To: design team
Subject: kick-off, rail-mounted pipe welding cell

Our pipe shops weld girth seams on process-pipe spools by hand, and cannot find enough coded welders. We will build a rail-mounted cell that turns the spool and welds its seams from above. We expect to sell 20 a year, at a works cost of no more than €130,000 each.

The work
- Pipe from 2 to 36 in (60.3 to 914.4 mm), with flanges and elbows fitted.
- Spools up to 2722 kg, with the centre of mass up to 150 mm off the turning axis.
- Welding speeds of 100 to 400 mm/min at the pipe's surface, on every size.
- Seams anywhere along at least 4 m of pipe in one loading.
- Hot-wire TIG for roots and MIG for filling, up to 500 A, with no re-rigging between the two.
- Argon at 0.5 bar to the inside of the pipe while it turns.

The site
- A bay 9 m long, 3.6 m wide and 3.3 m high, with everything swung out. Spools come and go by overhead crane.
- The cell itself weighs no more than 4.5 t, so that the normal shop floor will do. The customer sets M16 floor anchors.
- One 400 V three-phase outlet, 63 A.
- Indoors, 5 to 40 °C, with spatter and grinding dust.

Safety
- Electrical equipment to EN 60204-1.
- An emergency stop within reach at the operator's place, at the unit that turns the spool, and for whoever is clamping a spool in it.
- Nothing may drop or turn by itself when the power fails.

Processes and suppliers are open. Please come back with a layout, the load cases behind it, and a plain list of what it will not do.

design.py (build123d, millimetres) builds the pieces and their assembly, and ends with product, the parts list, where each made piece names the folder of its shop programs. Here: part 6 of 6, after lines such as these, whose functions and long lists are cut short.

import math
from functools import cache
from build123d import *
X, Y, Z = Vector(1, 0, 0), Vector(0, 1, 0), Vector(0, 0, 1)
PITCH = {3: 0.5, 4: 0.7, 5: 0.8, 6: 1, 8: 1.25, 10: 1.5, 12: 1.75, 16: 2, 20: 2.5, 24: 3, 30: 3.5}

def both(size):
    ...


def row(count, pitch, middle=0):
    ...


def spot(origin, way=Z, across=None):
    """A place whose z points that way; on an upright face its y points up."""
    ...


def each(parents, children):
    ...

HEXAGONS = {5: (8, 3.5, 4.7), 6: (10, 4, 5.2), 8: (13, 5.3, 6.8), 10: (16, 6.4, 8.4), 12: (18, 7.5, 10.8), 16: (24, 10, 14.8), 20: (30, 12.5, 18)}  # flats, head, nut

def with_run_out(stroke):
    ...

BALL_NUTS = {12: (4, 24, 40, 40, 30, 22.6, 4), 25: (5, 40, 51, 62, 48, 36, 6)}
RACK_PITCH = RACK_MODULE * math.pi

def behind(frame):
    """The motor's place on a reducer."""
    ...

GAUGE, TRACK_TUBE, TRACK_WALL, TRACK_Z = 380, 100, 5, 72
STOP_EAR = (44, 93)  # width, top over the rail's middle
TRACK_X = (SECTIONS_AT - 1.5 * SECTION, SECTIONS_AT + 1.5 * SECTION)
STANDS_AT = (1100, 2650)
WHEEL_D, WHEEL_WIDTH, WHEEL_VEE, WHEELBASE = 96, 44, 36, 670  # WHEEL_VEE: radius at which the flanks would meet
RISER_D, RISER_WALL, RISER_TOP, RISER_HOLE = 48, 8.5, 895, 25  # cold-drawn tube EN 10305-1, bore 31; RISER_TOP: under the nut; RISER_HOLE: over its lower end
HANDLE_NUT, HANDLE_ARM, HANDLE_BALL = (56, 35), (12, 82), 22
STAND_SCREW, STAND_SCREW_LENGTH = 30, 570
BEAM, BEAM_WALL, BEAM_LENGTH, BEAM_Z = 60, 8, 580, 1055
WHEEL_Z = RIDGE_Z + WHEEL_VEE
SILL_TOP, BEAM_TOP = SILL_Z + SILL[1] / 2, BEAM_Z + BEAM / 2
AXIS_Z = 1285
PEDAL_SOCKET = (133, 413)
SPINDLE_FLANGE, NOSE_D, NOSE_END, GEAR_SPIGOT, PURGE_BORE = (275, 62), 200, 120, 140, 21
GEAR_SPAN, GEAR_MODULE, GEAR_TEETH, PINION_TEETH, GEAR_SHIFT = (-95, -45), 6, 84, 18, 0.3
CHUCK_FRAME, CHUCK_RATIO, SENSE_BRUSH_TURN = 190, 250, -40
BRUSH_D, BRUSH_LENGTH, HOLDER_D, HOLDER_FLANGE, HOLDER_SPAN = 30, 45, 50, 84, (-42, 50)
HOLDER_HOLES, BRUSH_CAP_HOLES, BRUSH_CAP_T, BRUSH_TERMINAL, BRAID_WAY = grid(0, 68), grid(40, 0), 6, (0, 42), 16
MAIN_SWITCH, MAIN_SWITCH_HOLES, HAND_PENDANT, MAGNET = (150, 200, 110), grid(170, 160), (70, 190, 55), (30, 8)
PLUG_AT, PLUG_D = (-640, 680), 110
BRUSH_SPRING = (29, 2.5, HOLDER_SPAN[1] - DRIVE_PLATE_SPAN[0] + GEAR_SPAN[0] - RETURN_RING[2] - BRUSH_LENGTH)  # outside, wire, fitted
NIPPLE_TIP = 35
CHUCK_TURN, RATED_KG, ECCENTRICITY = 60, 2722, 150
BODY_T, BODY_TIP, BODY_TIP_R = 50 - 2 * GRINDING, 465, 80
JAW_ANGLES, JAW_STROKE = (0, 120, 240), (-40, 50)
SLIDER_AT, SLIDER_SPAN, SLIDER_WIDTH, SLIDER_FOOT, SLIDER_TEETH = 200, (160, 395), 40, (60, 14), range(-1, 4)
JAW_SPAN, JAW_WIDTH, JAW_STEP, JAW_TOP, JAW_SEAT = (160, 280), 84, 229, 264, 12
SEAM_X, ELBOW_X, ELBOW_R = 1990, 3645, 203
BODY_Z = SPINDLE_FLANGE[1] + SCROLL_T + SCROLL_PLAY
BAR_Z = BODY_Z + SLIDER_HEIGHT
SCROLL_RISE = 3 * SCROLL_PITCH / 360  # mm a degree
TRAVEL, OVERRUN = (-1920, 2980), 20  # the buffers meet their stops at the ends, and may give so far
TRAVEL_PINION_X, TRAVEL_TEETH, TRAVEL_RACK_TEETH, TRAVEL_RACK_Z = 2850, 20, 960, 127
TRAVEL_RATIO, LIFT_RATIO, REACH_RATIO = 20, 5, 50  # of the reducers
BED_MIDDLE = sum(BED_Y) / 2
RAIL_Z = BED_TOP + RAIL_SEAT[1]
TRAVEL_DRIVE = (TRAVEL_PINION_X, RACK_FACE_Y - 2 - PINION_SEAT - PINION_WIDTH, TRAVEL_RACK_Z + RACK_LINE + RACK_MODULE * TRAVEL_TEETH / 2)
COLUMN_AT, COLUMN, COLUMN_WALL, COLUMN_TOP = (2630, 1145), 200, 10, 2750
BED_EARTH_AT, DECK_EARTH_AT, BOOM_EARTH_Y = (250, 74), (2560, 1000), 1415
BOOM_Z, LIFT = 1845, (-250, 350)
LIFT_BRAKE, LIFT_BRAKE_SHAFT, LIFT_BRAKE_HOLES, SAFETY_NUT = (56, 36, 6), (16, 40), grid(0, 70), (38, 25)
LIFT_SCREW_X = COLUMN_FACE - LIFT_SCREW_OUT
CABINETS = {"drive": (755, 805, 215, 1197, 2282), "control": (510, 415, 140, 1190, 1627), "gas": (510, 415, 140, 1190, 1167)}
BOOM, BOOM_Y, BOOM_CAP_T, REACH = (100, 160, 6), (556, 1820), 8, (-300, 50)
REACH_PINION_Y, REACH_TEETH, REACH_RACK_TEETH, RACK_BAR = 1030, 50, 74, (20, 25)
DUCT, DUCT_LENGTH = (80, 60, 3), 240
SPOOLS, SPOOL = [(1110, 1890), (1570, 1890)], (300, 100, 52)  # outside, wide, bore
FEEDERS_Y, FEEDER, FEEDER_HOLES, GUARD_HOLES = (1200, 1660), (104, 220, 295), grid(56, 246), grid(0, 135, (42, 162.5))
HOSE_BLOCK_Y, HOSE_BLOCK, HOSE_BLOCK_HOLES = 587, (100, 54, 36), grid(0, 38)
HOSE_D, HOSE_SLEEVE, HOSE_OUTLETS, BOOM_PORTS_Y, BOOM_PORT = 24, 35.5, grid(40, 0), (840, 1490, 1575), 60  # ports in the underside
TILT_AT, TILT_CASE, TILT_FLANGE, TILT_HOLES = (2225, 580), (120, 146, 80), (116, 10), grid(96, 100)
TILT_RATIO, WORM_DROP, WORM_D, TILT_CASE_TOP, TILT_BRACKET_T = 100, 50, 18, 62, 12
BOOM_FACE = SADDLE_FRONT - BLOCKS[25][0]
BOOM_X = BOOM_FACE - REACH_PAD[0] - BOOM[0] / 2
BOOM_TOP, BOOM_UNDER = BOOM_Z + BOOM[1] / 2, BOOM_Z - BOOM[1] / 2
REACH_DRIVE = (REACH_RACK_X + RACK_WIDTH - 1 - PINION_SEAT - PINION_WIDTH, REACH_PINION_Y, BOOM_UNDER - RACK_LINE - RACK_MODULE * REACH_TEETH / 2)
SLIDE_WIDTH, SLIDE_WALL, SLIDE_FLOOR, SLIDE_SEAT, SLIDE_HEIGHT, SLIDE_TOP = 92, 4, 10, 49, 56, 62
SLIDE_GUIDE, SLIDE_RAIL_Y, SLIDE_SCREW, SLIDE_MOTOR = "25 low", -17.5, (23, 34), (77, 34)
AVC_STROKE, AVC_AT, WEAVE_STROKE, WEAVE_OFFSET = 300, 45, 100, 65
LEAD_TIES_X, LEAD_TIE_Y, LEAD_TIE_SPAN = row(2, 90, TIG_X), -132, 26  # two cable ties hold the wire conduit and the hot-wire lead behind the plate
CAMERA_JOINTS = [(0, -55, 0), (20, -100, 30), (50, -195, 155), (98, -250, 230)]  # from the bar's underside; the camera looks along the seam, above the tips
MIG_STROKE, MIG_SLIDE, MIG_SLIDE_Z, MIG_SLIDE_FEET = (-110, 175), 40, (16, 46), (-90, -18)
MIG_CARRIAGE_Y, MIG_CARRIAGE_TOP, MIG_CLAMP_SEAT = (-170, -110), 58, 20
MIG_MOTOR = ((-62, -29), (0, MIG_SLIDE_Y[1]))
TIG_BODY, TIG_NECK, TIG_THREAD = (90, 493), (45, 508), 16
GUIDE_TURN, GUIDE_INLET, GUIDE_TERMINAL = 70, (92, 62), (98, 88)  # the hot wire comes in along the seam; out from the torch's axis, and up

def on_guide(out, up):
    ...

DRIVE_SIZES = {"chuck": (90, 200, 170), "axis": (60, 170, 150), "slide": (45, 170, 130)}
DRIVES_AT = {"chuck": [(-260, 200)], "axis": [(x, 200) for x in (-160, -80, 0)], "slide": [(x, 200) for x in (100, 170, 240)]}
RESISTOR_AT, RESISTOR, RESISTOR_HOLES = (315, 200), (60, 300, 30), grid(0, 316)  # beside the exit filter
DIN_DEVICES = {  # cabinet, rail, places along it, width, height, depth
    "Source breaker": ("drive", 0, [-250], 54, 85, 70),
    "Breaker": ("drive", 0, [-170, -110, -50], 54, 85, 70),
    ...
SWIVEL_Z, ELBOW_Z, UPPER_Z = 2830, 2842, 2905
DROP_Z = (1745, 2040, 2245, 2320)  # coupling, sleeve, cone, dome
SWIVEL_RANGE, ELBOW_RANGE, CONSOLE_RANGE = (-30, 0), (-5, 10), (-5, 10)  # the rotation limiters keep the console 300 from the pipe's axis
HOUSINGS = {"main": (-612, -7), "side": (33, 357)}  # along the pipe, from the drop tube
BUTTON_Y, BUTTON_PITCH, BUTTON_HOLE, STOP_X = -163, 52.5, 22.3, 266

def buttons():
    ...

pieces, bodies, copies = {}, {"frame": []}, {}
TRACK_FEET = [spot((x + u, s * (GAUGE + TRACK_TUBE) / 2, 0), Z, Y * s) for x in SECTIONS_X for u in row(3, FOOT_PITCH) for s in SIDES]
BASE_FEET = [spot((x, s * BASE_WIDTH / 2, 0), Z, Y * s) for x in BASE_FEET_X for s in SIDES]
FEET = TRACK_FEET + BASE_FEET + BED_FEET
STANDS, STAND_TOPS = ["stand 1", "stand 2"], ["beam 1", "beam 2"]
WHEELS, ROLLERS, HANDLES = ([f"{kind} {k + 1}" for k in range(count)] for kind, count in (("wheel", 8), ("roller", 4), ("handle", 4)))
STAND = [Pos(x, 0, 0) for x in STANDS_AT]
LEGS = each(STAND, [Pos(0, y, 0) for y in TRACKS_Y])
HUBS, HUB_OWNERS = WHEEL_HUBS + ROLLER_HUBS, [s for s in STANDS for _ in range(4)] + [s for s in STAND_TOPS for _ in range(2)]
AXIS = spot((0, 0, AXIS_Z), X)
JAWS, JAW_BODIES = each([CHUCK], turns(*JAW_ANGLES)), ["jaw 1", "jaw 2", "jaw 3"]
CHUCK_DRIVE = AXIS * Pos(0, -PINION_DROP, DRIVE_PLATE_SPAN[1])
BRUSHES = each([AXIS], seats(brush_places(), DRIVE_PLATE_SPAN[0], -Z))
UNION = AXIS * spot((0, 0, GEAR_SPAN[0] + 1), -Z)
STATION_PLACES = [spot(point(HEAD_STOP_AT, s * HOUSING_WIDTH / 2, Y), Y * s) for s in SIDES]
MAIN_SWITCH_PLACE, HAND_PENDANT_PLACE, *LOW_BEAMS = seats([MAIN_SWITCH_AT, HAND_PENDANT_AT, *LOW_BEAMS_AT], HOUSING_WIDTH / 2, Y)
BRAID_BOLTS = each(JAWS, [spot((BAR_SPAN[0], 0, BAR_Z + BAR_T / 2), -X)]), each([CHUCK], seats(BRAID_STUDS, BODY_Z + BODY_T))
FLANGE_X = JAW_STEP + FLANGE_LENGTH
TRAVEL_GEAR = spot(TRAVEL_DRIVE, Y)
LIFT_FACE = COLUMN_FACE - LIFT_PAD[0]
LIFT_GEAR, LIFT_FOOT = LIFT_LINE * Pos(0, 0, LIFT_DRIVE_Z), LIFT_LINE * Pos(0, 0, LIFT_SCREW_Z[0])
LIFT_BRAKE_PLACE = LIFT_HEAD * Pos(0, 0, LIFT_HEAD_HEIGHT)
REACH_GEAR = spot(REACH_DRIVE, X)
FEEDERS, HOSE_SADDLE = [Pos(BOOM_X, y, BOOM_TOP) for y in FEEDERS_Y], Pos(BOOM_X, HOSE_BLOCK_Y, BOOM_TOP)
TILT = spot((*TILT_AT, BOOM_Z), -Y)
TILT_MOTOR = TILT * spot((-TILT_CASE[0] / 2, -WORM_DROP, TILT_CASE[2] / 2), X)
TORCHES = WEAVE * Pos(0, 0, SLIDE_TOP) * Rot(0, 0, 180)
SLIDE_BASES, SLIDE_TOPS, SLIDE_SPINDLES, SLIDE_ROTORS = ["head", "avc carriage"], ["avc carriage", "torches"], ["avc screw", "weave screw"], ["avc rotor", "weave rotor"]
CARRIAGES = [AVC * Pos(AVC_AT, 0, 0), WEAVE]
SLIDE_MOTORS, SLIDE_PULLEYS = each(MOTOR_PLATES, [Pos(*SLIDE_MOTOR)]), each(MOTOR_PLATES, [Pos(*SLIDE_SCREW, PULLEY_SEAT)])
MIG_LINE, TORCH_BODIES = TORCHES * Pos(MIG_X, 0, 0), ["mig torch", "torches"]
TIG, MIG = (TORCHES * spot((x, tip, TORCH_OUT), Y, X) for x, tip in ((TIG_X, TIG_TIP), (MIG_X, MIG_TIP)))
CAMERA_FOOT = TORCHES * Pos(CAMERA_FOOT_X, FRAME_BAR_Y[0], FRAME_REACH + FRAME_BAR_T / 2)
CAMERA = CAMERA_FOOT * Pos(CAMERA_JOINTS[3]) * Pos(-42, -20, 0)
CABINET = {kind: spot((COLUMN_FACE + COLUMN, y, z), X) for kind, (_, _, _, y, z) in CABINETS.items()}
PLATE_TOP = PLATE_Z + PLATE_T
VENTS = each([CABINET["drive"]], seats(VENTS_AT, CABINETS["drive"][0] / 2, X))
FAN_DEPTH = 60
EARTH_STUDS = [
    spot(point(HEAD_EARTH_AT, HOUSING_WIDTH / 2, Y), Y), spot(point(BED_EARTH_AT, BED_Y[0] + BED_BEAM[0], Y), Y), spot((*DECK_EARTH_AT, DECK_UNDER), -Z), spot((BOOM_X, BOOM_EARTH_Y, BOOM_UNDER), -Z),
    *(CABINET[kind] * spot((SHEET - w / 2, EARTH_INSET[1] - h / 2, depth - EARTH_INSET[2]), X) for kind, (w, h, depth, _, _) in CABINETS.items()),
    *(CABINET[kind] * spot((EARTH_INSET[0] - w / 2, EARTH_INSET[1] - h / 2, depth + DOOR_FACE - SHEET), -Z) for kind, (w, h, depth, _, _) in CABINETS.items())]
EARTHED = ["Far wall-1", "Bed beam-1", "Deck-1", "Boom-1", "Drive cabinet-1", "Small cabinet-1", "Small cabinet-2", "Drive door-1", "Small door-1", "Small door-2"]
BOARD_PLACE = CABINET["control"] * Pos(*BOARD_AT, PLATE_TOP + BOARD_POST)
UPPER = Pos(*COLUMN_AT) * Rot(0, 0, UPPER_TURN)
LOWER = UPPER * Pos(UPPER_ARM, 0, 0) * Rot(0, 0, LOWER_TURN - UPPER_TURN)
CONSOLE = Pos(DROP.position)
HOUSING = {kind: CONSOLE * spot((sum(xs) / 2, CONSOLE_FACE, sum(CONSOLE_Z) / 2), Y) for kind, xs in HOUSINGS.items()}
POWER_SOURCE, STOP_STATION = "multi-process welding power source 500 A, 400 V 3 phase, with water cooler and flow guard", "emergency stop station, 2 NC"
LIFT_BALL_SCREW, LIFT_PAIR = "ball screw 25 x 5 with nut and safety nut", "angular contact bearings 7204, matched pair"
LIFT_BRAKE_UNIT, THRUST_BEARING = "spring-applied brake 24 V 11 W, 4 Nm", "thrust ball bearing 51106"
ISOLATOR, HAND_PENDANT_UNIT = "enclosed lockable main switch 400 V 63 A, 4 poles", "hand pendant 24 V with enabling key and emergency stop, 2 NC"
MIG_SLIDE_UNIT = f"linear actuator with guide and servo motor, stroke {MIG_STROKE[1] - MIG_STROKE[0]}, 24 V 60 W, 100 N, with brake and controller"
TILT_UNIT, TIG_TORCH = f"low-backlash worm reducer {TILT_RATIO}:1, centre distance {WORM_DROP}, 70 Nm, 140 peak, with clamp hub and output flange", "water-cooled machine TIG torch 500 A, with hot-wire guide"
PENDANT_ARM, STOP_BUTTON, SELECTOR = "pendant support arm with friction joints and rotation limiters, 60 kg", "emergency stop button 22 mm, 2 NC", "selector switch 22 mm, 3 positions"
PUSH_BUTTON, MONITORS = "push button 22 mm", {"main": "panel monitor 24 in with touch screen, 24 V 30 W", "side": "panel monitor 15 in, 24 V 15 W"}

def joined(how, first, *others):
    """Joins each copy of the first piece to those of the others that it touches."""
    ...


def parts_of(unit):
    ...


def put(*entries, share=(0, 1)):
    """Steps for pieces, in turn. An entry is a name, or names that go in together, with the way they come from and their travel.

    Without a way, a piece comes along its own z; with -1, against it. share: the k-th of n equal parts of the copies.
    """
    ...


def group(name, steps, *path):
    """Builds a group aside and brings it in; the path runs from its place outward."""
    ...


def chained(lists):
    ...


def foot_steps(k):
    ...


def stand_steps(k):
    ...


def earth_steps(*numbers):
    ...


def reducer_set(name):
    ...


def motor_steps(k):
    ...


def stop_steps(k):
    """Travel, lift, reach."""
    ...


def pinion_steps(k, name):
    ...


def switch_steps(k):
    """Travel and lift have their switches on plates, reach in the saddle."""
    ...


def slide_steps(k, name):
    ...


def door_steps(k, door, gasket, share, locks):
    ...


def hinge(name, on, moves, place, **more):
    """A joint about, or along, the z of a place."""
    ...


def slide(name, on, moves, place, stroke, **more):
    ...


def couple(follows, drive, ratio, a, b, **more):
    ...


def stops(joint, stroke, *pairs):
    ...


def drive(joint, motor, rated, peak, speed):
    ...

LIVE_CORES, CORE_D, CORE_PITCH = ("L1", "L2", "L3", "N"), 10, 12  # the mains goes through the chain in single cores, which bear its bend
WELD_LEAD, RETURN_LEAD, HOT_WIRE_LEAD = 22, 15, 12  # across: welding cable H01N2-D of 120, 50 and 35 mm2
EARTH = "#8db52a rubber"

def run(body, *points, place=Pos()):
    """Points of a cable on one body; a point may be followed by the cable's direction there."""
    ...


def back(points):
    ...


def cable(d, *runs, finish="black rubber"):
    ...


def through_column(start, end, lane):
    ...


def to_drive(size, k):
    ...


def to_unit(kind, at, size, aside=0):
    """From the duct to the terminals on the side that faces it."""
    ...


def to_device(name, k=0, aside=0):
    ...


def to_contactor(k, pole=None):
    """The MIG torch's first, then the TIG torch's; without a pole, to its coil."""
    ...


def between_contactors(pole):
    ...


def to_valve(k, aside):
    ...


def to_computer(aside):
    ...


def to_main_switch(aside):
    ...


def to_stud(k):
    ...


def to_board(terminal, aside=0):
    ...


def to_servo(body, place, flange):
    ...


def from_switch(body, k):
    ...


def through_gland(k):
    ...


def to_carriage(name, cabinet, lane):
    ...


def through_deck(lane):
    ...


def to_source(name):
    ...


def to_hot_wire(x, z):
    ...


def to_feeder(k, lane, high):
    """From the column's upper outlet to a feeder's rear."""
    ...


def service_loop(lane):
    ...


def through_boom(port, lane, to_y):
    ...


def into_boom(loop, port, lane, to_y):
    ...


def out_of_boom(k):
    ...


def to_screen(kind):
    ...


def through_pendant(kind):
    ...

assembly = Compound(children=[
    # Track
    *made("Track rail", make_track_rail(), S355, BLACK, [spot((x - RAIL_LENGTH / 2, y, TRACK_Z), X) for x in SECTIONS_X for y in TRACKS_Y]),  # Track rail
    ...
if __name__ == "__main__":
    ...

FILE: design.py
    welds = [
        ("Track rail", "Track tie", "Track ridge", "Joint plate", "Foot bracket"), ("Pad block", "Foot pad"),
        ("Sill", "Cross sill", "Post", "Brace", "Wheel cheek"), ("Post", "Cross bar", "Post cap", "Brace"), ("Handle arm", "Handle nut"),
        ("Stand beam", "Stand screw", "Beam end", "Height scale"), ("Low peg", "Low beam"), ("Fork foot", "Fork cheek", "Fork guard"), ("Fork guard", "Fork cheek"),
        ("Base side", "Base cross", "Foot shelf", "Foot gusset"), ("Foot shelf", "Foot gusset"), ("Base link", "Base cross", "Stop plate"), ("Base plate", "Base side", "Base cross", "Buffer bar"),
        ("Front wall", "Near wall", "Far wall", "Roof", "Pillar"), ("Near wall", "Roof", "Rear sill", "Housing lug"), ("Far wall", "Roof", "Rear sill", "Housing lug"), ("Drive plate", "Jack bar", "Guide bar"),
        ("Bed cross", "Bed beam", "Bed floor"), ("Bed beam", "Bed stop", "Foot bracket"), ("Chain anchor", "Trough"), ("Deck", "Deck skirt", "Deck rib", "Striker", "Chain hanger"),
        ("Column", "Column foot", "Column cap", "Lift pad", "Bearing pad", "Lift shelf"), ("Boom", "Boom cap", "Reach pad", "Rack bar", "Hose duct", "Tilt bracket", "Spool boss"),
        ("Drive cabinet", "Keeper", "Cabinet hinge"), ("Small cabinet", "Keeper", "Cabinet hinge"), ("Door hinge", "Drive door", "Small door"),
        ("Corner post", "Main housing", "Side housing"), ("Main yoke backing", "Main housing"), ("Side yoke backing", "Side housing"),
        ("First pipe", "Pipe flange", "Second pipe"), ("Second pipe", "Pipe elbow")]
    bed_seats = [f"{module} {kind} seat" for kind in ("rail", "rack") for module in ("Head", "Middle", "Tail")]
    single_welds = [[beam, f"{name}-1", "weld"] for beam, name in zip(copies["Bed beam"], bed_seats)]
    single_welds += [[trough, f"Bed floor-{k // 2 + 1}", "weld"] for k, trough in enumerate(copies["Trough"])] + [[host, stud, "weld"] for host, stud in zip(EARTHED, copies["Earth stud"])]
    presses = [
        ("Hub outer ring", "Wheel", "Roller"), ("Spindle seal", "Front wall"), ("Lift top outer ring", "Lift head block"), ("Bar dowel", "Jaw slider"), ("Dowel", "Spindle"),
        ("Thrust upper ring", "Handle nut"), ("Splice dowel", "Bed beam"),
        ("Column", "Column bush", "Cabinet bush"), ("Deck", "Deck bush", "Foot bush"), ("Boom bush", "Boom"), ("Station bush", "Near wall", "Far wall"),
        ("Base plug", "Base side"), ("Beam plug", "Bed beam"), ("Skirt plug", "Deck skirt"),
        ("Lift screw", "Lift thrust inner ring", "Lift top inner ring"), ("Slide inner ring", "AVC screw", "Weave screw")]
    clamps = [
        ("Chuck rotor", "Chuck reducer input"), ("Axis rotor", "Travel reducer input", "Lift reducer input", "Reach reducer input"), ("Tilt rotor", "Tilt worm"),
        ("Lift coupling", "Lift reducer output", "Lift screw"), ("Screw pulley", "AVC screw", "Weave screw"), ("Motor pulley", "Slide rotor"),
        ("Wire spool", "Spool hub")]  # a spool turns with its hub's sleeve, against the drag brake
    joins = single_welds + chained(joined(how, *names) for how, sets in (("weld", welds), ("press", presses), ("clamp", clamps)) for names in sets)
    joins += [["Clamp cap-1", "MIG torch-1", "clamp"], ["Clamp cap-2", "TIG torch-1", "clamp"], ["Hand pendant magnet-1", "Far wall-1", "magnet"]]
    joins += chained(joined("glue", *pair) for pair in (("Handle ball", "Handle arm"), ("Hand pendant magnet", "Hand pendant"), ("Drive gasket", "Drive door"), ("Small gasket", "Small door"), ("Main glass bed", "Main glass", "Main screen"), ("Side glass bed", "Side glass", "Side screen")))
    joins += joined("snap", "Axle circlip", "Axle") + joined("snap", "Pin circlip", "Riser pin") + chained(joined("snap", name, "Long DIN rail", "Short DIN rail") for name in DIN_DEVICES)

    wheel_reach = math.sqrt((WHEEL_D / 2) ** 2 - (WHEEL_Z - TRACK_Z - STOP_EAR[1]) ** 2) + WHEELBASE / 2
    stand_gap = STANDS_AT[1] - STANDS_AT[0] - WHEELBASE - WHEEL_D
    stand_runs = [(TRACK_X[0] + wheel_reach - STANDS_AT[0], stand_gap), (-stand_gap, TRACK_X[1] - wheel_reach - STANDS_AT[1])]
    stand_lift = (RISER_TOP + HANDLE_NUT[1] - BEAM_TOP + BEAM, RISER_TOP + HANDLE_NUT[1] - BEAM_TOP + BEAM_WALL + STAND_SCREW_LENGTH)
    avc_range, weave_range = [end - AVC_AT for end in both(AVC_STROKE)], both(WEAVE_STROKE)
    joints = [
        hinge("chuck", "frame", "spindle", AXIS),
        hinge("chuck pinion", "frame", "chuck pinion", CHUCK_DRIVE),
        hinge("chuck rotor", "frame", "chuck rotor", CHUCK_DRIVE),
        # The jaws clamp the spool; it is loose once they are opened, and a crane takes it out
        slide("spool", "spindle", "spool", AXIS, (0, TRACK_X[1] - FLANGE_X), loose=True, after={"lift": 200, **dict.fromkeys(STAND_TOPS, stand_lift[0]), **dict.fromkeys(HANDLES, -360 * stand_lift[0] / PITCH[STAND_SCREW])}),
        hinge("scroll", "spindle", "scroll", AXIS, range=[-end / SCROLL_RISE for end in JAW_STROKE[::-1]], holds_by=["Scroll lock-1", "Scroll-1"]),
        *(slide(name, "spindle", name, place * spot((SLIDER_AT, 0, BODY_Z + BODY_T / 2), X), JAW_STROKE) for name, place in zip(JAW_BODIES, JAWS)),
        *(slide(name, "frame", name, place * spot((0, 0, WHEEL_Z), X), run, lifts_off=True, holds_by=[f"Wheel brake-{2 * k + 1}", f"Wheel-{4 * k + 2}"]) for k, (name, place, run) in enumerate(zip(STANDS, STAND, stand_runs))),
        *(slide(name, stand, name, place * Pos(0, 0, RISER_TOP), stand_lift, comes_out=True) for name, stand, place in zip(STAND_TOPS, STANDS, STAND)),
        *(hinge(name, STANDS[k // 2], name, place * Pos(0, 0, RISER_TOP), lifts_off=True) for k, (name, place) in enumerate(zip(HANDLES, LEGS))),
        *(hinge(name, owner, name, place) for name, owner, place in zip(WHEELS + ROLLERS, HUB_OWNERS, HUBS)),
        slide("travel", "frame", "carriage", spot((COLUMN_AT[0], BED_MIDDLE, RAIL_Z), X), TRAVEL),
        hinge("travel pinion", "carriage", "travel pinion", TRAVEL_GEAR),
        hinge("travel rotor", "carriage", "travel rotor", TRAVEL_GEAR),
        slide("lift", "carriage", "saddle", Pos(LIFT_FACE, COLUMN_AT[1], BOOM_Z), with_run_out(LIFT)),
        hinge("lift screw", "carriage", "lift screw", LIFT_FOOT),
        hinge("lift rotor", "carriage", "lift rotor", LIFT_GEAR),
        slide("reach", "saddle", "boom", spot((BOOM_FACE, COLUMN_AT[1], BOOM_Z), Y), with_run_out(REACH)),
        hinge("reach pinion", "saddle", "reach pinion", REACH_GEAR),
        hinge("reach rotor", "saddle", "reach rotor", REACH_GEAR),
        hinge("tilt", "boom", "head", TILT * spot((0, 0, TILT_CASE[2] / 2), -Z), range=[0, 45]),
        hinge("tilt rotor", "boom", "tilt rotor", TILT_MOTOR),
        *(slide(name, base, top, place * spot((0, SLIDE_RAIL_Y, SLIDE_FLOOR), X), stroke) for name, base, top, place, stroke in zip(("avc", "weave"), SLIDE_BASES, SLIDE_TOPS, CARRIAGES, (avc_range, weave_range))),
        *(hinge(name, base, name, place) for name, base, place in zip(SLIDE_SPINDLES + SLIDE_ROTORS, 2 * SLIDE_BASES, SLIDE_PULLEYS + SLIDE_MOTORS)),
        slide("mig", "torches", "mig torch", MIG_LINE * spot((0, sum(MIG_CARRIAGE_Y) / 2, MIG_SLIDE_Z[1]), Y), MIG_STROKE),
        hinge("swivel", "carriage", "upper arm", UPPER * Pos(0, 0, SWIVEL_Z), range=list(SWIVEL_RANGE), holds_by=["Upper arm-1", "Arm foot-1"]),
        hinge("elbow", "upper arm", "lower arm", LOWER * Pos(0, 0, ELBOW_Z), range=list(ELBOW_RANGE), holds_by=["Lower arm-1", "Upper arm-1"]),
        hinge("console", "lower arm", "console", CONSOLE * Pos(0, 0, DROP_Z[0]), range=list(CONSOLE_RANGE), holds_by=["Yoke tee-1", "Drop tube-1"]),
    ]

    couples = [
        couple("chuck pinion", "chuck", -GEAR_TEETH / PINION_TEETH, "Chuck pinion-1", "Bull gear-1"),
        couple("chuck rotor", "chuck pinion", CHUCK_RATIO, "Chuck reducer input-1", "Chuck reducer output-1", unit=True),
        *(couple(name, "scroll", -SCROLL_RISE, f"Jaw slider-{k + 1}", "Scroll-1") for k, name in enumerate(JAW_BODIES)),
        *(couple(name, STANDS[k // 4], None, f"Wheel-{k + 1}", f"Track ridge-{k // 2 % 2 + 1 + 2 * (k in (4, 6))}", friction=True) for k, name in enumerate(WHEELS)),
        *(couple(name, HANDLES[2 * k], -PITCH[STAND_SCREW] / 360, f"Stand screw-{2 * k + 1}", f"Handle nut-{2 * k + 1}") for k, name in enumerate(STAND_TOPS)),
        # Both handle nuts of a stand are turned by hand, in step
        *(couple(HANDLES[2 * k + 1], name, -360 / PITCH[STAND_SCREW], f"Handle nut-{2 * k + 2}", f"Stand screw-{2 * k + 2}") for k, name in enumerate(STAND_TOPS)),
        couple("travel pinion", "travel", 360 / (TRAVEL_TEETH * RACK_PITCH), "Travel pinion-1", "Travel rack-1"),
        couple("travel rotor", "travel pinion", TRAVEL_RATIO, "Travel reducer input-1", "Travel reducer output-1", unit=True),
        couple("lift screw", "lift", -360 / BALL_NUTS[25][0], "Lift screw-1", "Lift nut-1", unit=True),
        couple("lift rotor", "lift screw", LIFT_RATIO, "Lift reducer input-1", "Lift reducer output-1", unit=True),
        couple("reach pinion", "reach", -360 / (REACH_TEETH * RACK_PITCH), "Reach pinion-1", "Reach rack-1"),
        couple("reach rotor", "reach pinion", REACH_RATIO, "Reach reducer input-1", "Reach reducer output-1", unit=True),
        couple("tilt rotor", "tilt", TILT_RATIO, "Tilt worm-1", "Tilt wheel-1", unit=True),
        *(couple(screw, name.lower(), -360 / BALL_NUTS[12][0], f"{name} screw-1", f"{name} nut-1", unit=True) for screw, name in zip(SLIDE_SPINDLES, ("AVC", "Weave"))),
        *(couple(motor, screw, None, f"Motor pulley-{k}", f"Screw pulley-{k}", belt=f"Slide belt-{k}") for k, motor, screw in zip((1, 2), SLIDE_ROTORS, SLIDE_SPINDLES)),
    ]

    end_stops = [
        *chained(stops(name, JAW_STROKE, *2 * [f"Jaw slider-{k + 1}, Chuck body-1"]) for k, name in enumerate(JAW_BODIES)),
        *stops("stand 1", stand_runs[0], "Wheel-2, Stop plate-1", "Wheel-1, Wheel-6"),
        *stops("stand 2", stand_runs[1], "Wheel-6, Wheel-1", "Wheel-5, Stop plate-3"),
        *chained(stops(name, stand_lift, f"Stand beam-{k + 1}, Handle nut-{2 * k + 1}") for k, name in enumerate(STAND_TOPS)),
        *stops("travel", TRAVEL, "Travel buffer-1, Bed stop-1", "Travel buffer-2, Bed stop-2"),
        *stops("lift", with_run_out(LIFT), "Lift block-1, Rail buffer-1", "Lift block-2, Rail buffer-2"),
        *stops("reach", with_run_out(REACH), "Rail buffer-6, Reach block-3", "Rail buffer-5, Reach block-1"),
        *stops("avc", avc_range, "Slide carriage-1, Slide buffer-1", "Slide carriage-1, Slide buffer-2"),
        *stops("weave", weave_range, "Slide carriage-2, Slide buffer-3", "Slide carriage-2, Slide buffer-4"),
        *stops("mig", MIG_STROKE, *2 * ["MIG carriage-1, MIG slide-1"]),
        *stops("swivel", SWIVEL_RANGE, *2 * ["Upper arm-1, Arm foot-1"]),
        *stops("elbow", ELBOW_RANGE, *2 * ["Lower arm-1, Upper arm-1"]),
        *stops("console", CONSOLE_RANGE, *2 * ["Yoke tee-1, Drop tube-1"]),
    ]

    housing = put("Front wall", ("Near wall", -Y), ("Far wall", Y), "Roof", ("Rear sill", -X), ("Housing lug", Z), "Pillar") + earth_steps(0)

    jacks = chained(group(f"jack {k + 1}", put("Jack bolt", ("Jack nut", -1, 60), share=(k, 2)), -Z * 60) for k in range(2))
    drive_unit = (put("Drive plate", ("Jack bar", X), ("Guide bar", X), "Drive bracket", ("Bracket washer", 1, 10), "Bracket screw") + jacks
                  + put((reducer_set("Chuck reducer"), -X), "Chuck reducer screw", "Chuck pinion", "Chuck pinion washer", "Chuck pinion bolt")
                  + put((["Chuck motor", "Chuck rotor"], -X, 80), "Chuck motor screw", "Brush holder", "Holder screw"))
    brush_caps = chained(group(f"brush cap {k + 1}", put("Brush cap", "Return terminal", ("Terminal nut", 1, 20), share=(k, len(BRUSHES))), -X * 60) for k in range(len(BRUSHES)))
    low_beams = chained(group(f"low beam {k + 1}", put("Low beam", "Low peg", share=(k, len(LOW_BEAMS))), Y * 100) for k in range(len(LOW_BEAMS)))
    jaws = (chained(group(f"slider {k + 1}", put("Jaw slider", "Bar dowel", share=(k, len(JAWS))), -X * 75) for k in range(len(JAWS))) + put("Jaw bar", "Jaw bar screw", "Jaw braid bolt", "Body braid bolt")
            + chained(group(f"top jaw {k + 1}", put("Jaw", ("Nose screw", -1), ("Grip screw", 1, 100), share=(k, len(JAWS))), X * 60) for k in range(len(JAWS))) + put(("Jaw screw", 1, 130)))
    near_feet = len(TRACK_FEET + BASE_FEET)
    deck = (put("Deck", ("Deck skirt", -Z), ("Deck rib", -Z), ("Striker", -Z), ("Chain hanger", -Z)) + earth_steps(2) + put("Skirt plug", "Deck bush", "Travel buffer") + switch_steps(0)
            + put(("Hanger shim", -Z), ("Drive hanger", -Z), "Hanger screw", (reducer_set("Travel reducer"), -Y)) + motor_steps(0) + pinion_steps(0, "Travel pinion"))
    lift_screw = put((parts_of(LIFT_BALL_SCREW), Z), ("Lift nut block", Z, 780), ("Lift nut screw", 1, 40), ("Lift bearing cap", -Z, 90), (["Lift thrust outer ring", "Lift thrust inner ring"], -Z, 80),
                     ("Lift foot block", -Z, 90), "Bearing cap screw", ("Lift lock nut", 1, 50), (["Lift top outer ring", "Lift top inner ring"], Z, 60), ("Lift head block", Z, 60), (parts_of(LIFT_BRAKE_UNIT), Z), "Lift brake screw")
    boom = put("Boom", "Boom cap", ("Reach pad", X), ("Rack bar", -Z), ("Hose duct", -Z), ("Tilt bracket", -X), "Spool boss") + earth_steps(3) + put("Boom bush", "Reach rail", "Reach rail screw", "Reach rack", "Reach rack screw")
    reach_drive = put("Reach bracket", (reducer_set("Reach reducer"), -X)) + motor_steps(2) + pinion_steps(1, "Reach pinion")
    console = put("Main housing", ("Console link", X), ("Side housing", X), "Link screw", (["Main yoke backing", "Side yoke backing"], Y), ("Corner post", Y), *((parts_of(monitor), -Y) for monitor in MONITORS.values()), ("Screen screw", 1, 60),
                  (["Stop button", "Stop button head"], -Y), (["Push button", "Start cap", "Halt cap"], -Y), (["Selector", "Selector knob"], -Y), ("Contact block", -1, 60), ("Grab post", -Z), ("Grab bar", -Z), ("Grab backing", Y, 50), "Grab screw")
    # The screws of all that turns or travels go in with thread locker.
    order = [
        *put(("Base side", Z), ("Base cross", Z), ("Base link", Z), "Base plate", ("Buffer bar", Z), "Foot shelf", ("Foot gusset", Z)),
        *put(("Stop plate", Z), share=(0, 2)), *put("Base plug", "Headstock buffer"),
        *chained(group(f"track {k + 1}", put(("Track rail", Z), ("Track tie", Z), ("Joint plate", Z), ("Track ridge", Z), share=(k, 3)), Z * 200) for k in range(3)),
        *put(("Stop plate", Z), share=(1, 2)), *put("Foot bracket", share=(0, 2)), *put("Joint bolt", ("Joint nut", 1, 25)),
        *chained(foot_steps(k) for k in range(near_feet)),
        *group("housing", housing, Z * 100), *put("Housing washer", "Housing bolt"),
        *put(("Spindle seal", X, 30), (["Main outer ring", "Main inner ring"], X), "Outer ring screw", ("Spindle", X), "Spindle screw", "Dowel", "Purge nipple", ("Bull gear", -X, 800), "Gear screw", ("Return ring", -X, 800), "Return ring screw", (["Union stem", "Union body"], -X, 750)),
        *group("chuck drive", drive_unit, -X * 800),
        *put("Drive plate screw", ("Return brush", 1, 110), ("Brush spring", 1, 60)), *brush_caps,
        *put("Brush cap screw", "Large gland", "Small gland", "Pedal socket", "Station bush", (parts_of(STOP_STATION), 1), "Stop station screw",
             (parts_of(ISOLATOR), Y), "Main switch screw"),
        *group("hand pendant", put((parts_of(HAND_PENDANT_UNIT), Y), ("Hand pendant magnet", -Y)), Y * 50),
        *put("Eye bolt", ("Eye bolt nut", 1, 30), ("Back cover", -X), "Cover screw", "Nameplate", "Nameplate screw", ("Scroll", X, 70)),
        *low_beams, *put("Low beam screw"), *group("chuck", put("Chuck body") + jaws, X * 60), *put("Chuck screw", ("Scroll lock", 1, 60)),
        *stand_steps(0), *stand_steps(1), *put(("Pipe flange", X, 60), ("First pipe", Z), ("Second pipe", Z), ("Pipe elbow", X)),
        *put(("Bed beam", Z), ("Bed cross", Z, 120), *((name, Z) for name in bed_seats), "Bed stop"), *put("Foot bracket", share=(1, 2)), *earth_steps(1),
        *chained(foot_steps(k) for k in range(near_feet, len(FEET))), *put("Splice plate", "Splice bolt", "Splice dowel", ("Bed floor", Z, 130), "Trough", ("Chain anchor", Z, 80)),
        *put("Beam plug", "Travel rail", "Travel rail screw", ("Travel rack", Z, 120), "Travel rack screw", ("Travel block", X, 4400)), *stop_steps(0),
        *put("Deck riser", ("Travel block screw", 1, 110), ("Energy chain", Z)), *group("deck", deck, Z * 250), *put("Deck screw", "Chain screw"),
        *put(("Hot wire supply", Z, 100), (parts_of(POWER_SOURCE), Z, 400), ("Source screw", 1, 1100)),
        *group("column", put("Column foot", "Column", "Column cap", ("Lift pad", -X), ("Bearing pad", -X), ("Lift shelf", -X)), Z * 100),
        *put("Column screw", "Column bush", "Foot bush", "Lift rail", "Lift rail screw", ("Lift block", Z, 1100)), *stop_steps(1), *switch_steps(1),
        *put((reducer_set("Lift reducer"), -Z, 70)), *motor_steps(1), *put("Lift coupling"), *group("lift screw", lift_screw, Z * 40, -X * 150), *put("Bearing block screw"),
        *group("saddle", put("Saddle", ("Reach block", -1), "Reach block screw") + switch_steps(2), -X * 100), *put("Saddle screw"),
        *group("boom", boom, -Y * 900), *stop_steps(2), *put(("Reach post", -X)), *group("reach drive", reach_drive, -Z * 150), *put("Reach post screw"),
        *put((parts_of(TILT_UNIT), -Y), "Tilt case screw", (["Tilt motor", "Tilt rotor"], -X, 50), "Tilt motor screw"), *slide_steps(0, "AVC"), *slide_steps(1, "Weave"),
        *group("torch frame", put("Torch plate", ("Frame arm", -Y), "Frame arm screw", ("Torch clamp", -Y), "Clamp foot screw"), -Y * 100),
        *put("Torch plate screw", (parts_of(MIG_SLIDE_UNIT), -Y, 250), "MIG slide screw", ("MIG clamp", -Y, 180), ("MIG clamp screw", 1, 100)),
        *put((parts_of(TIG_TORCH), -Y, 200), ("MIG torch", -Y, 150), ("Clamp cap", -Y, 120), "Clamp screw", "Frame bar", "Frame bar screw"),
        {"put": ["Camera arm-1", "Camera-1"], "path": [[0, 0, -12], [-400, 0, 0], [0, 0, 900]]},
        *put("Spool hub", ("Wire spool", 1, 130)), *chained(group(f"feeder {k + 1}", put("Wire feeder", "Feeder guard", "Guard screw", share=(k, 2)), Z * 320) for k in range(2)), *put("Feeder screw", "Hose saddle", "Hose saddle screw"),
        *put("Drive cabinet", "Small cabinet", ("Cabinet hinge", -Y), ("Keeper", X, 20)), *earth_steps(4, 5, 6),
        *put(("Plate spacer", X, 230), *((f"{kind} mounting plate", X, 230) for kind in ("Drive", "Control", "Gas")), ("Cabinet screw", X, 230)),
        *put("Cabinet bush", "Filter fan", "Exit filter", "Vent screw"),
        *put(*((name, X, 240) for name in ("Chuck drive", "Axis drive", "Head drive", "Braking resistor", "Drive screw", "Long DIN rail", "Short DIN rail", "DIN rail screw", *DIN_DEVICES, "Head contactor", "Computer", "Valve block", "Unit screw", "Board post", "Arc voltage board", "Board screw"))),
        *door_steps(0, "Drive door", "Drive gasket", (0, 1), (0, 1)), *door_steps(1, "Small door", "Small gasket", (0, 2), (2,)), *door_steps(2, "Small door", "Small gasket", (1, 2), (3,)),
        *put((parts_of(PENDANT_ARM), Z, 100), ("Arm foot screw", 1, 250)),
        *group("console", console, -Z * 40), {"put": list(copies["Yoke nut"]), "path": [[0, 0, -7.8], [0, 60, 0]]}, *put("Main back", "Side back", "Back screw", ("Mains plug", Z)),
    ]

    # 400 V, 3 phases, neutral and earth, 63 A, 16 mm2: mains plug, main switch on the headstock, five sheathed single cores through the energy chain, terminals. From there the source breaker (40 A, 10 mm2) feeds the power
    #   source, and three breakers (16 A, 2.5 mm2) the drives, the 24 V supply and the hot-wire supply (6 A). Earth: from the terminals to a stud on each cabinet and door, the deck, boom, bed and headstock.
    # 400 V and 230 V, 16 A: the two safety contactors in series, then the seven servo drives. Chuck drive (12 A peak): chuck motor. Axis drives (15 A peak): travel, lift and
    #   reach motors, and the brake on the lift screw. Head drives (8 A peak): tilt, AVC and weave motors. One hybrid cable a motor carries its power, its 24 V brake and its encoder.
    #   The chuck drive's brake chopper feeds the braking resistor (7.5 A peak); two more cores of that cable take the resistor's cut-out to the drive's fault input.
    # 24 V, 20 A, from the power supply through the fuse row: controller, computer, screens, camera, fan, brakes, MIG slide, contactor coils, gas valves and the arc voltage board.
    # 42 V, 5 A, from the power source: both wire feeders. Welding current, 500 A: source, a two-pole head contactor, feeder, torch, work, jaws, braids, chuck body, spindle,
    #   bull gear, return ring, three brushes with a lead each, the contactor's other pole, source. The contactors are interlocked: one puts the MIG torch on plus, the other the TIG torch on minus.
    #   The TIG arc is struck by touch and lift, without high frequency. Its voltage is sensed at the torches, by a core in each hose, and at a fourth brush, which carries no current.
    # Inputs: six limit switches, foot switch, hand pendant, console controls and arc voltage on the input modules. All four stop buttons are on the safety relay, which drops
    #   the contactors, the drives' torque, the MIG slide's motor supply and the enable of both welding supplies. The cooler's own flow guard stops the arc.
    # Gas: argon to the TIG and purge valves, mixed gas to the MIG valve; the purge gas goes back through the chain, the rotary union and the spindle.
    terminals = [(brush * Pos(*BRUSH_TERMINAL, HOLDER_SPAN[1] + BRUSH_CAP_T + HEXAGONS[10][1])).position for brush in BRUSHES]
    braid_bow = [(122, 24, BAR_Z + 10), (136, 66, BAR_Z + 12), (118, 100, BAR_Z + 20)]  # slack for the jaw's stroke
    axis_motors = each([TRAVEL_GEAR, LIFT_GEAR, REACH_GEAR], [behind(80)])
    torch_loop = [(2297, 520, 2107), (2200, 430, 2154), (2094, 330, 2111), (1975, 330, 1993)]
    slide_branch, duct_mouth = (2150, 490, 1740), (BOOM_X, BOOM_Y[0] + 20, BOOM_UNDER - DUCT[1] / 2)
    feeder_outlets = [(BOOM_X, y - FEEDER[1] / 2 - 16, BOOM_TOP + 60, -Y) for y in FEEDERS_Y]
    slide_hose = (through_column("drive", "high", 6) + into_boom(6, 2, 14, HOSE_BLOCK_Y) + out_of_boom(1)
                  + run("boom", (2410, 600, 2105), (2440, 680, 2132), (2440, 810, 2000), (2440, 737, 1747), (2440, 653, 1666), (2440, 508, 1649), (2330, 530, 1690)) + run("head", slide_branch))
    tilt_hose = (into_boom(4, 1, 0, BOOM_PORTS_Y[0])
                 + run("boom", (BOOM_X, BOOM_PORTS_Y[0], BOOM_UNDER, -Z), (BOOM_X, 804, 1601), (BOOM_X, 639, 1509), (BOOM_X, 513, 1620), (*duct_mouth, Y)))
    head_loop = run("boom", (2280, 520, 1725), (2200, 570, 1730), (2135, 640, 1735), (2055, 615, 1735), (2045, 515, 1735))  # slack for tilt, arc height and weave, clear of the chuck at the flange's seam
    to_head = run("boom", (*duct_mouth, -Y)) + head_loop
    behind_plate = lambda up: head_loop + run("torches", (-80, LEAD_TIE_Y + up - 15, -55), *((x, LEAD_TIE_Y + up, -HOT_WIRE_LEAD / 2, X) for x in LEAD_TIES_X), place=TORCHES)  # the arcs to the wire guide start here and ride with the torch
    feeder_rear = FEEDERS_Y[1] + FEEDER[1] / 2
    tig_hose = (run("boom", (BOOM_X - 20, feeder_rear, BOOM_TOP + 60, Y), (BOOM_X - 20, BOOM_Y[1] + 130, BOOM_Z, -Z), (BOOM_X - 14, feeder_rear - 50, 1620, -Y)) + through_boom(2, -14, HOSE_BLOCK_Y) + out_of_boom(0)
                + run("boom", *torch_loop[:2]) + run("torches", *torch_loop[2:], (2060, 385, 1958), (2170, 372, 1956)) + run("torches", (0, 20, TIG_BODY[1] + 15, -Y), place=TIG))
    to_guide = lambda aside: run("boom", feeder_outlets[1], (2277, 1340, 1990 - aside), (2277, 930 + aside, 1920 - aside), (2277, 900 + aside, 1760), (BOOM_X - 20, BOOM_Y[0] + DUCT_LENGTH + 20, duct_mouth[2], -Y), (*duct_mouth, -Y))
    from_guide = Vector(*on_guide(1, 0))
    near_station, station = (run("frame", (0, 0, 0, -Z), (0, 0, -40, -Z), place=place) for place in STATION_PLACES)
    drive_tops = [(x, y + DRIVE_SIZES[size][1] / 2, PLATE_TOP + 100) for size, places in DRIVES_AT.items() for x, y in places]
    cables = [
        # Supplies
        cable(26, run("frame", (*PLUG_AT, PLUG_D / 2, X), (-480, 660, 190), (-540, 520, 430)), to_main_switch(-40)),
        *(cable(CORE_D, back(to_main_switch(40 + aside)), run("frame", (-720, 540, 400), (-560, 590, 180), (-350, 680, 24), place=Pos(0, aside, 0)), to_carriage(core, "drive", 0),
                to_device("Terminal row", 0, aside - 50), finish=EARTH if core == "PE" else "black rubber") for core, aside in zip(("PE", *LIVE_CORES), row(5, CORE_PITCH))),
        cable(22, back(to_device("Source breaker", 0, 12)), through_column("drive", "foot", 2), through_deck(0), to_source("mains")),
        cable(12, back(to_device("Terminal row", 1)), through_column("drive", "foot", 3), through_deck(2), to_hot_wire(-50, 180)),
        cable(10, back(to_device("Fuse row")), through_column("drive", "control", 4), to_device("Motion controller")),
        # Earth
        *(cable(6, back(to_device("Terminal row", 0, -80)), *way, to_stud(k), finish=EARTH) for k, way in (
            (4, []), (5, [through_column("drive", "control", 1)]), (6, [through_column("drive", "gas", 3)]), (2, [through_column("drive", "foot", 4), run("carriage", (2600, 1080, 190))]),
            (3, [through_column("drive", "high", 1), service_loop(1), run("boom", (BOOM_X + 90, BOOM_EARTH_Y + 30, 1640))]))),
        *(cable(5, back(to_stud(4 + k)), run("carriage", (70, 0, 50), place=EARTH_STUDS[4 + k]), to_stud(7 + k), finish=EARTH) for k in range(len(CABINETS))),
        cable(8, back(to_stud(0)), run("frame", (-400, 620, 120)), to_carriage("earth", "drive", 5), to_device("Terminal row", 0, -80), finish=EARTH),
        cable(6, back(to_stud(1)), run("frame", (150, 1010, 80), (60, 900, 20), (-150, 640, 8, -X), (-380, 560, 140)), to_stud(0), finish=EARTH),
        # Gas and coolant
        *(cable(8, run("frame", (PLUG_AT[0], PLUG_AT[1] + 110 + 20 * k, 4, X)), to_carriage(name, "gas", 1 + k), to_valve(k, -15), finish="black plastic") for k, name in enumerate(("argon", "mixed gas"))),
        cable(8, back(to_valve(0, -15)), to_valve(2, -15), finish="black plastic"),
        cable(8, back(to_valve(0, 15)), through_column("gas", "high", 1), to_feeder(1, 1, 130), finish="black plastic"),
        cable(8, back(to_valve(1, 15)), through_column("gas", "high", 3), to_feeder(0, 3, 130), finish="black plastic"),
        cable(8, run("frame", (0, 0, 84, Z), (0, 0, 130, Z), place=UNION), run("frame", (-330, 150, AXIS_Z - 80), (-480, 260, 700), (-530, 290, 350)), through_gland(4), to_carriage("purge", "gas", 7), to_valve(2, 15), finish="black plastic"),
        cable(14, back(to_source("coolant")), back(through_deck(7)), through_column("foot", "high", 7), to_feeder(0, 7, 170), finish="blue rubber"),  # flow and return
        cable(14, back(to_feeder(0, 7, 170)[-2:]), run("boom", (2425, 1520, 2105), (2430, 1800, 2105), (2400, 1900, 2100)), to_feeder(1, 7, 170)[-2:], finish="blue rubber"),
        # Welding current and wire
        *(cable(WELD_LEAD, back(to_source(pole)), back(through_deck(lane)), through_column("foot", "gas", lane), to_contactor(0, pole)) for pole, lane in (("plus", 6), ("minus", 4))),
        *(cable(WELD_LEAD, between_contactors(pole)) for pole in ("plus", "minus", "work")),
        *(cable(WELD_LEAD, back(to_contactor(k, "torch")), through_column("gas", "high", 2 - 2 * k), to_feeder(k, 2 - 2 * k, 90)) for k in range(len(FEEDERS))),
        cable(HOSE_D, tig_hose),  # current, gas, coolant and the sense core
        cable(16, run("boom", feeder_outlets[0], (2330, 720, 1960), *((x - 15, y + 14, z) for x, y, z in torch_loop[:2])), run("torches", *((x - 15, y + 14, z) for x, y, z in torch_loop[2:])),
              run("mig torch", (2060, 262, 1955)), run("mig torch", (0, 0, 432, -Z), place=MIG)),
        *(cable(10, run(jaw, (0, 0, HEXAGONS[10][1], Z), place=bolt), run(jaw, braid_bow[0], place=place), run("spindle", *braid_bow[1:], place=place), run("spindle", (0, 0, HEXAGONS[10][1], -Z), place=stud), finish="copper")
          for jaw, place, bolt, stud in zip(JAW_BODIES, JAWS, *BRAID_BOLTS)),
        *(cable(10, run("frame", (0, 0, HOLDER_SPAN[1] - BRUSH_SPRING[2], Z), (0, 0, HOLDER_SPAN[1] + 20, Z), (0, 21, HOLDER_SPAN[1] + 42, Y), place=brush), run("frame", (*terminal, X)), finish="copper") for brush, terminal in zip(BRUSHES, terminals)),
        cable(RETURN_LEAD, run("frame", (*terminals[0], -X), (-380, 0, 1200, Y), (-470, 200, 1000), (-560, 200, 650), (-630, 240, 340)), through_gland(2), to_carriage("near return", "gas", 5), to_contactor(1, "work")),
        cable(RETURN_LEAD, run("frame", (*terminals[1], -X), (-330, 200, 1200), (-450, 250, 700), (-620, 250, 280)), through_gland(1), to_carriage("far return", "gas", 0), to_contactor(0, "work")),
        cable(RETURN_LEAD, run("frame", (*terminals[3], -X), (-420, 130, 1250), (-540, 130, 1000), (-640, 150, 650), (-670, 260, 430)), through_gland(7), to_carriage("third return", "gas", 8), to_contactor(1, "work")),
        cable(HOT_WIRE_LEAD, back(to_hot_wire(50, 180)), back(through_deck(8)), through_column("foot", "high", 6), to_feeder(1, 6, 50)),
        cable(HOT_WIRE_LEAD, back(to_hot_wire(0, 120)), back(through_deck(9)), through_column("foot", "gas", 9), to_contactor(1, "work")),
        cable(6, to_guide(0), behind_plate(5), run("torches", (2345, 385, 1690), (2345, 390, 1565), (2300, 380, 1462)), run("torches", (*on_guide(*GUIDE_INLET), -from_guide), place=TIG)),  # wire conduit
        cable(HOT_WIRE_LEAD, to_guide(9), behind_plate(-4), run("torches", (2330, 385, 1685), (2305, 395, 1575)), run("torches", (*on_guide(*GUIDE_TERMINAL), -from_guide), place=TIG)),  # hot-wire current
        *(cable(5, run("boom", (BOOM_X - 130, spool, z + SPOOL[0] / 2 - 6, Y), (BOOM_X - FEEDER[0] / 2 + 4, y + 70, BOOM_TOP + 150, X))) for (spool, z), y in zip(SPOOLS, FEEDERS_Y)),
        *(cable(8, back(to_source("feeders")), back(through_deck(1 + 2 * k)), through_column("foot", "high", 8 + k), to_feeder(k, 8 + k, 220)) for k in range(len(FEEDERS))),
        # Motors
        cable(12, back(to_servo("frame", CHUCK_DRIVE * behind(CHUCK_FRAME), 130)), run("frame", (-700, 70, 880), (-700, 250, 330)), through_gland(0), to_carriage("motor", "drive", 7), to_drive("chuck", 0)),
        cable(10, back(to_drive("axis", 0)), through_column("drive", "foot", 8), run("carriage", (2680, 1300, 190), (2800, 1500, TRAVEL_DRIVE[2])), to_servo("carriage", axis_motors[0], 80)),
        cable(10, back(to_drive("axis", 1)), through_column("drive", "low", 9), run("carriage", (2570, 1310, 820), (LIFT_SCREW_X, 1220, 720)), to_servo("carriage", axis_motors[1], 80)),
        cable(5, back(to_drive("axis", 1)), through_column("drive", "high", 7), run("carriage", (2570, 1320, 2545), (LIFT_SCREW_X, 1260, 2525)), run("carriage", (0, LIFT_BRAKE[0] / 2, 22, -Y), place=LIFT_BRAKE_PLACE)),
        cable(10, back(to_drive("axis", 2)), through_column("drive", "high", 5), service_loop(5), run("saddle", (2400, 1420, 1480), (2100, 1200, 1620), (1990, 1080, REACH_DRIVE[2])), to_servo("saddle", axis_motors[2], 80)),
        cable(22, back(to_drive("slide", 1)), slide_hose, run("head", (2158, 462, 1850)), to_servo("head", SLIDE_MOTORS[0], 40)),
        cable(8, back(to_drive("slide", 2)), through_column("drive", "high", 4), tilt_hose),
        cable(22, back(to_drive("slide", 0)), through_column("drive", "high", 4), tilt_hose),  # it and the cables beside it end in plugs in the hose duct
        cable(8, run("boom", (*duct_mouth, -Y), (2290, 530, 1735), (2060, 560, 1745)), to_servo("boom", TILT_MOTOR, 60)),
        cable(8, to_head, run("avc carriage", (2130, 420, 1720), (2200, 394, 1750)), to_servo("avc carriage", SLIDE_MOTORS[1], 40)),
        cable(6, back(to_device("Motion controller", 0, 20)), through_column("control", "high", 4), tilt_hose),
        cable(6, to_head, run("torches", (2080, 430, 1725), (2090, 360, 1712), (2082, 310, 1760), (2045, 315, 1815), (2035, 335, 1870)), run("torches", (MIG_MOTOR[0][0], 20, sum(MIG_SLIDE_Z) / 2, X), place=MIG_LINE)),
        # Signals
        cable(5, back(to_computer(-20)), through_column("control", "high", 4), tilt_hose),
        cable(5, to_head, run("torches", (2080, 430, 1718), (2088, 350, 1706), (2082, 270, 1765), (2085, 180, 1765)),
              run("torches", *((x - 26, y, z) for x, y, z in CAMERA_JOINTS[1:3]), place=CAMERA_FOOT), run("torches", (-45, 10, -15), (-30, -40, 0, X), place=CAMERA)),
        cable(6, station, run("frame", (-520, 320, 700), (-570, 310, 350)), through_gland(3), to_carriage("stop", "control", 9), to_device("Safety relay")),  # with the foot switch's cores
        cable(5, run("frame", (-10, *PEDAL_SOCKET, -X), (-60, *PEDAL_SOCKET, -X), (-300, 300, 700)), back(station)),
        cable(5, near_station, run("frame", (-350, -260, 850), (-350, 0, 790), (-350, 240, 840)), back(station)),  # under the chuck's reducer; both stops are in series
        cable(6, run("frame", (0, -HAND_PENDANT[1] / 2, 25, -Y), (0, -420, 60, -Y), place=HAND_PENDANT_PLACE), back(through_gland(6)[:2]), run("frame", (-480, 300, 720)), back(station)),  # coiled, 3 m
        cable(4, back(to_device("Safety relay")), to_device("Input output module", 1, 15)),
        *(cable(5, from_switch("carriage", 1 + k), run("carriage", (2700, 1110, 170)), through_column("foot", "control", 1 + 2 * k), to_device("Input output module", 0, 30 * k - 15)) for k in range(2)),
        *(cable(5, from_switch("carriage", 3 + k), run("carriage", (2580, 1330, z)), through_column(mouth, "control", 7), to_device("Input output module", 1, 30 * k - 15)) for k, (mouth, z) in enumerate((("low", 1050), ("high", 2480)))),
        *(cable(5, from_switch("saddle", 5 + k), run("saddle", *way, (2515, 1400, 1790)), back(service_loop(3)), through_column("high", "control", 3), to_device("Input output module", 1, 30 * k - 15))
          for k, way in enumerate(([(2505, 968, 2040), (2450, 1145, 2065), (2480, 1365, 2020)], []))),
        cable(8, back(to_device("Safety relay", 0, 12)), through_column("control", "drive", 5), to_device("Contactor")),
        *(cable(6, back(to_device("Safety relay", 0, 12)), through_column("control", "foot", 0), through_deck(5), end) for end in (to_source("control"), to_hot_wire(0, 250))),  # enable and set points
        *(cable(6, back(to_device("Input output module", 1)), through_column("control", "gas", 4), end) for end in (to_valve(1, 0), to_contactor(0), to_contactor(1))),
        *(cable(4, back(to_feeder(k, 5, 255)), through_column("high", "control", 2), to_board("arc", aside)) for k, aside in enumerate((0, -7.5))),
        cable(4, run("frame", (*terminals[2], -X), (-300, 190, 1050), (-470, 270, 700), (-570, 300, 400)), through_gland(5), to_carriage("sense", "control", 6), to_board("arc", 7.5)),
        cable(6, back(to_device("Motion controller", 0, 40)), through_column("control", "drive", 6), to_drive("chuck", 0)),
        *(cable(4, run("carriage", (*a, Y), ((a[0] + b[0]) / 2, a[1] + 45, a[2]), (*b, -Y), place=CABINET["drive"])) for a, b in zip(drive_tops, drive_tops[1:])),
        *(cable(10, back(to_computer(30 * k)), through_column("control", "cap", 8 + k), through_pendant(kind), to_screen(kind)) for k, kind in enumerate(HOUSINGS)),
        *(cable(5, back(start), through_column("control", "cap", 8 + k), through_pendant("main"), run("console", (150, 170, 35), (STOP_X, 100, 35), (STOP_X, -90, 35), (buttons()[k][0], BUTTON_Y + 19, 16, -Y), place=HOUSING["main"]))
          for k, start in enumerate((to_device("Safety relay", 0, -12), to_device("Input output module", 0)))),
        *(cable(4, run("console", (x, y + 19, 16, Y), (x - BUTTON_PITCH / 2, y + 40, 22), (x - BUTTON_PITCH, y + 19, 16, -Y), place=HOUSING["main"])) for x, y in buttons()[1:-1]),
        # Inside the cabinets
        cable(22, back(to_device("Terminal row", 0, -20)), to_device("Source breaker", 0, -12)),
        *(cable(18, back(to_device("Terminal row", 0, 25 * k + 20)), to_device("Breaker", k, -12)) for k in range(3)),
        *(cable(12, back(to_device("Breaker", k, 12)), end) for k, end in enumerate((to_device("Contactor", 0, -15), to_device("Power supply", 0, -40), to_device("Terminal row", 1, -60)))),
        cable(10, back(to_device("Power supply", 0, 20)), to_device("Fuse row", 0, -20)),
        cable(4, back(to_device("Fuse row", 0, 20)), run("carriage", (50, -50, -FAN_DEPTH - 25, Z), (50, -50, -FAN_DEPTH, Z), place=VENTS[0])),
        cable(12, back(to_device("Contactor", 0, 15)), to_device("Contactor", 1, -15)),
        *(cable(12, back(to_device("Contactor", 1, 15)), to_drive(size, k)) for size, places in DRIVES_AT.items() for k in range(len(places))),
        cable(10, back(to_drive("chuck", 0)), run("carriage", (RESISTOR_AT[0] - 40, -60, PLATE_TOP + 140, X), place=CABINET["drive"]), to_unit("drive", RESISTOR_AT, RESISTOR, 15)),
        *(cable(5, back(to_device("Motion controller", 0, -30)), end) for end in (
            to_device("Input output module", 0), to_device("Input output module", 1), to_device("Safety relay", 0, -12), to_computer(-40), to_board("supply"))),
        cable(4, back(to_device("Input output module", 1)), run("carriage", (-65, 10, 30), (-55, -50, 30), place=BOARD_PLACE), to_board("signal")),
    ]

    # The TIG torch lays the root of the flange's seam, with the MIG torch drawn up; then the MIG torch comes down and fills the next seam.
    tip = TIG.position
    show = [
        {"move": {"travel": FLANGE_X - tip.X, "lift": 300, "tilt": 25, "mig": MIG_STROKE[1]}, "seconds": 1.1},
        {"move": {"reach": -tip.Y, "tilt": 0}, "seconds": 0.6},
        {"move": {"lift": -15, "avc": -19}, "seconds": 0.6},
        *({"move": {"chuck": 60 * k, "weave": 4 * (-1) ** k}, "seconds": 0.3, "steady": True} for k in range(1, 7)),
        {"move": {"lift": 200, "avc": 60, "weave": 0}, "seconds": 0.4},
        {"move": {"travel": SEAM_X - MIG.position.X, "mig": MIG_STROKE[0]}, "seconds": 0.9},
        {"move": {"lift": 20}, "seconds": 0.3},
        *({"move": {"chuck": 360 + 60 * k, "weave": 10 * (-1) ** k}, "seconds": 0.3, "steady": True} for k in range(1, 4)),
    ]

    product = {
        "name": "Rail-mounted pipe welding cell",
        "yearly": 20,
        "pieces": pieces,
        "bodies": bodies,
        "joins": joins,
        "joints": joints,
        "stops": end_stops,
        "couples": couples,
        "cables": cables,
        "slings": [["Energy chain-1", "frame", "carriage"]],
        "drives": [  # N m and degrees a second, or N and mm a second
            drive("chuck", "Chuck motor-1", 4600, 8000, 15),
            drive("travel", "Axis motor-1", 2000, 4000, 300),
            drive("lift", "Axis motor-2", 3000, 8000, 50),
            drive("reach", "Axis motor-3", 500, 1500, 300),
            drive("tilt", "Tilt motor-1", 60, 120, 60),
            drive("avc", "Slide motor-1", 400, 1000, 200),
            drive("weave", "Slide motor-2", 400, 1000, 200),
            {**drive("mig", "MIG slide-1", 100, 150, 150), "by": ["MIG slide-1", "MIG carriage-1"]},
        ],
        "tools": [{"on": "TIG cup-1", "at": list(tip), "payload_kg": 5}, {"on": "Chuck body-1", "at": [JAW_TOP, -ECCENTRICITY, AXIS_Z], "payload_kg": RATED_KG}],
        "carries": [*({"on": [f"Roller-{k}", f"Roller-{k + 1}"], "newtons": 15000} for k in (1, 3)), {"on": list(copies["Jaw"]), "newtons": round(9.81 * RATED_KG)}],
        "order": order,
        "show": show,
        "stands": False,
        "mounted": list(copies["Foot pad"]),  # by M16 floor anchors, which belong to the building
        "spec": {
            "grams": 3600000,  # an estimate: 3400 kg and the sample spool
            "volts": 400,
            "flows": [{"of": "argon", "bar": 0.5, "in": list((UNION * Pos(0, 0, 80)).position), "out": [NOSE_END + NIPPLE_TIP - 3, 0, AXIS_Z], "bore": 5}],
        },
    }
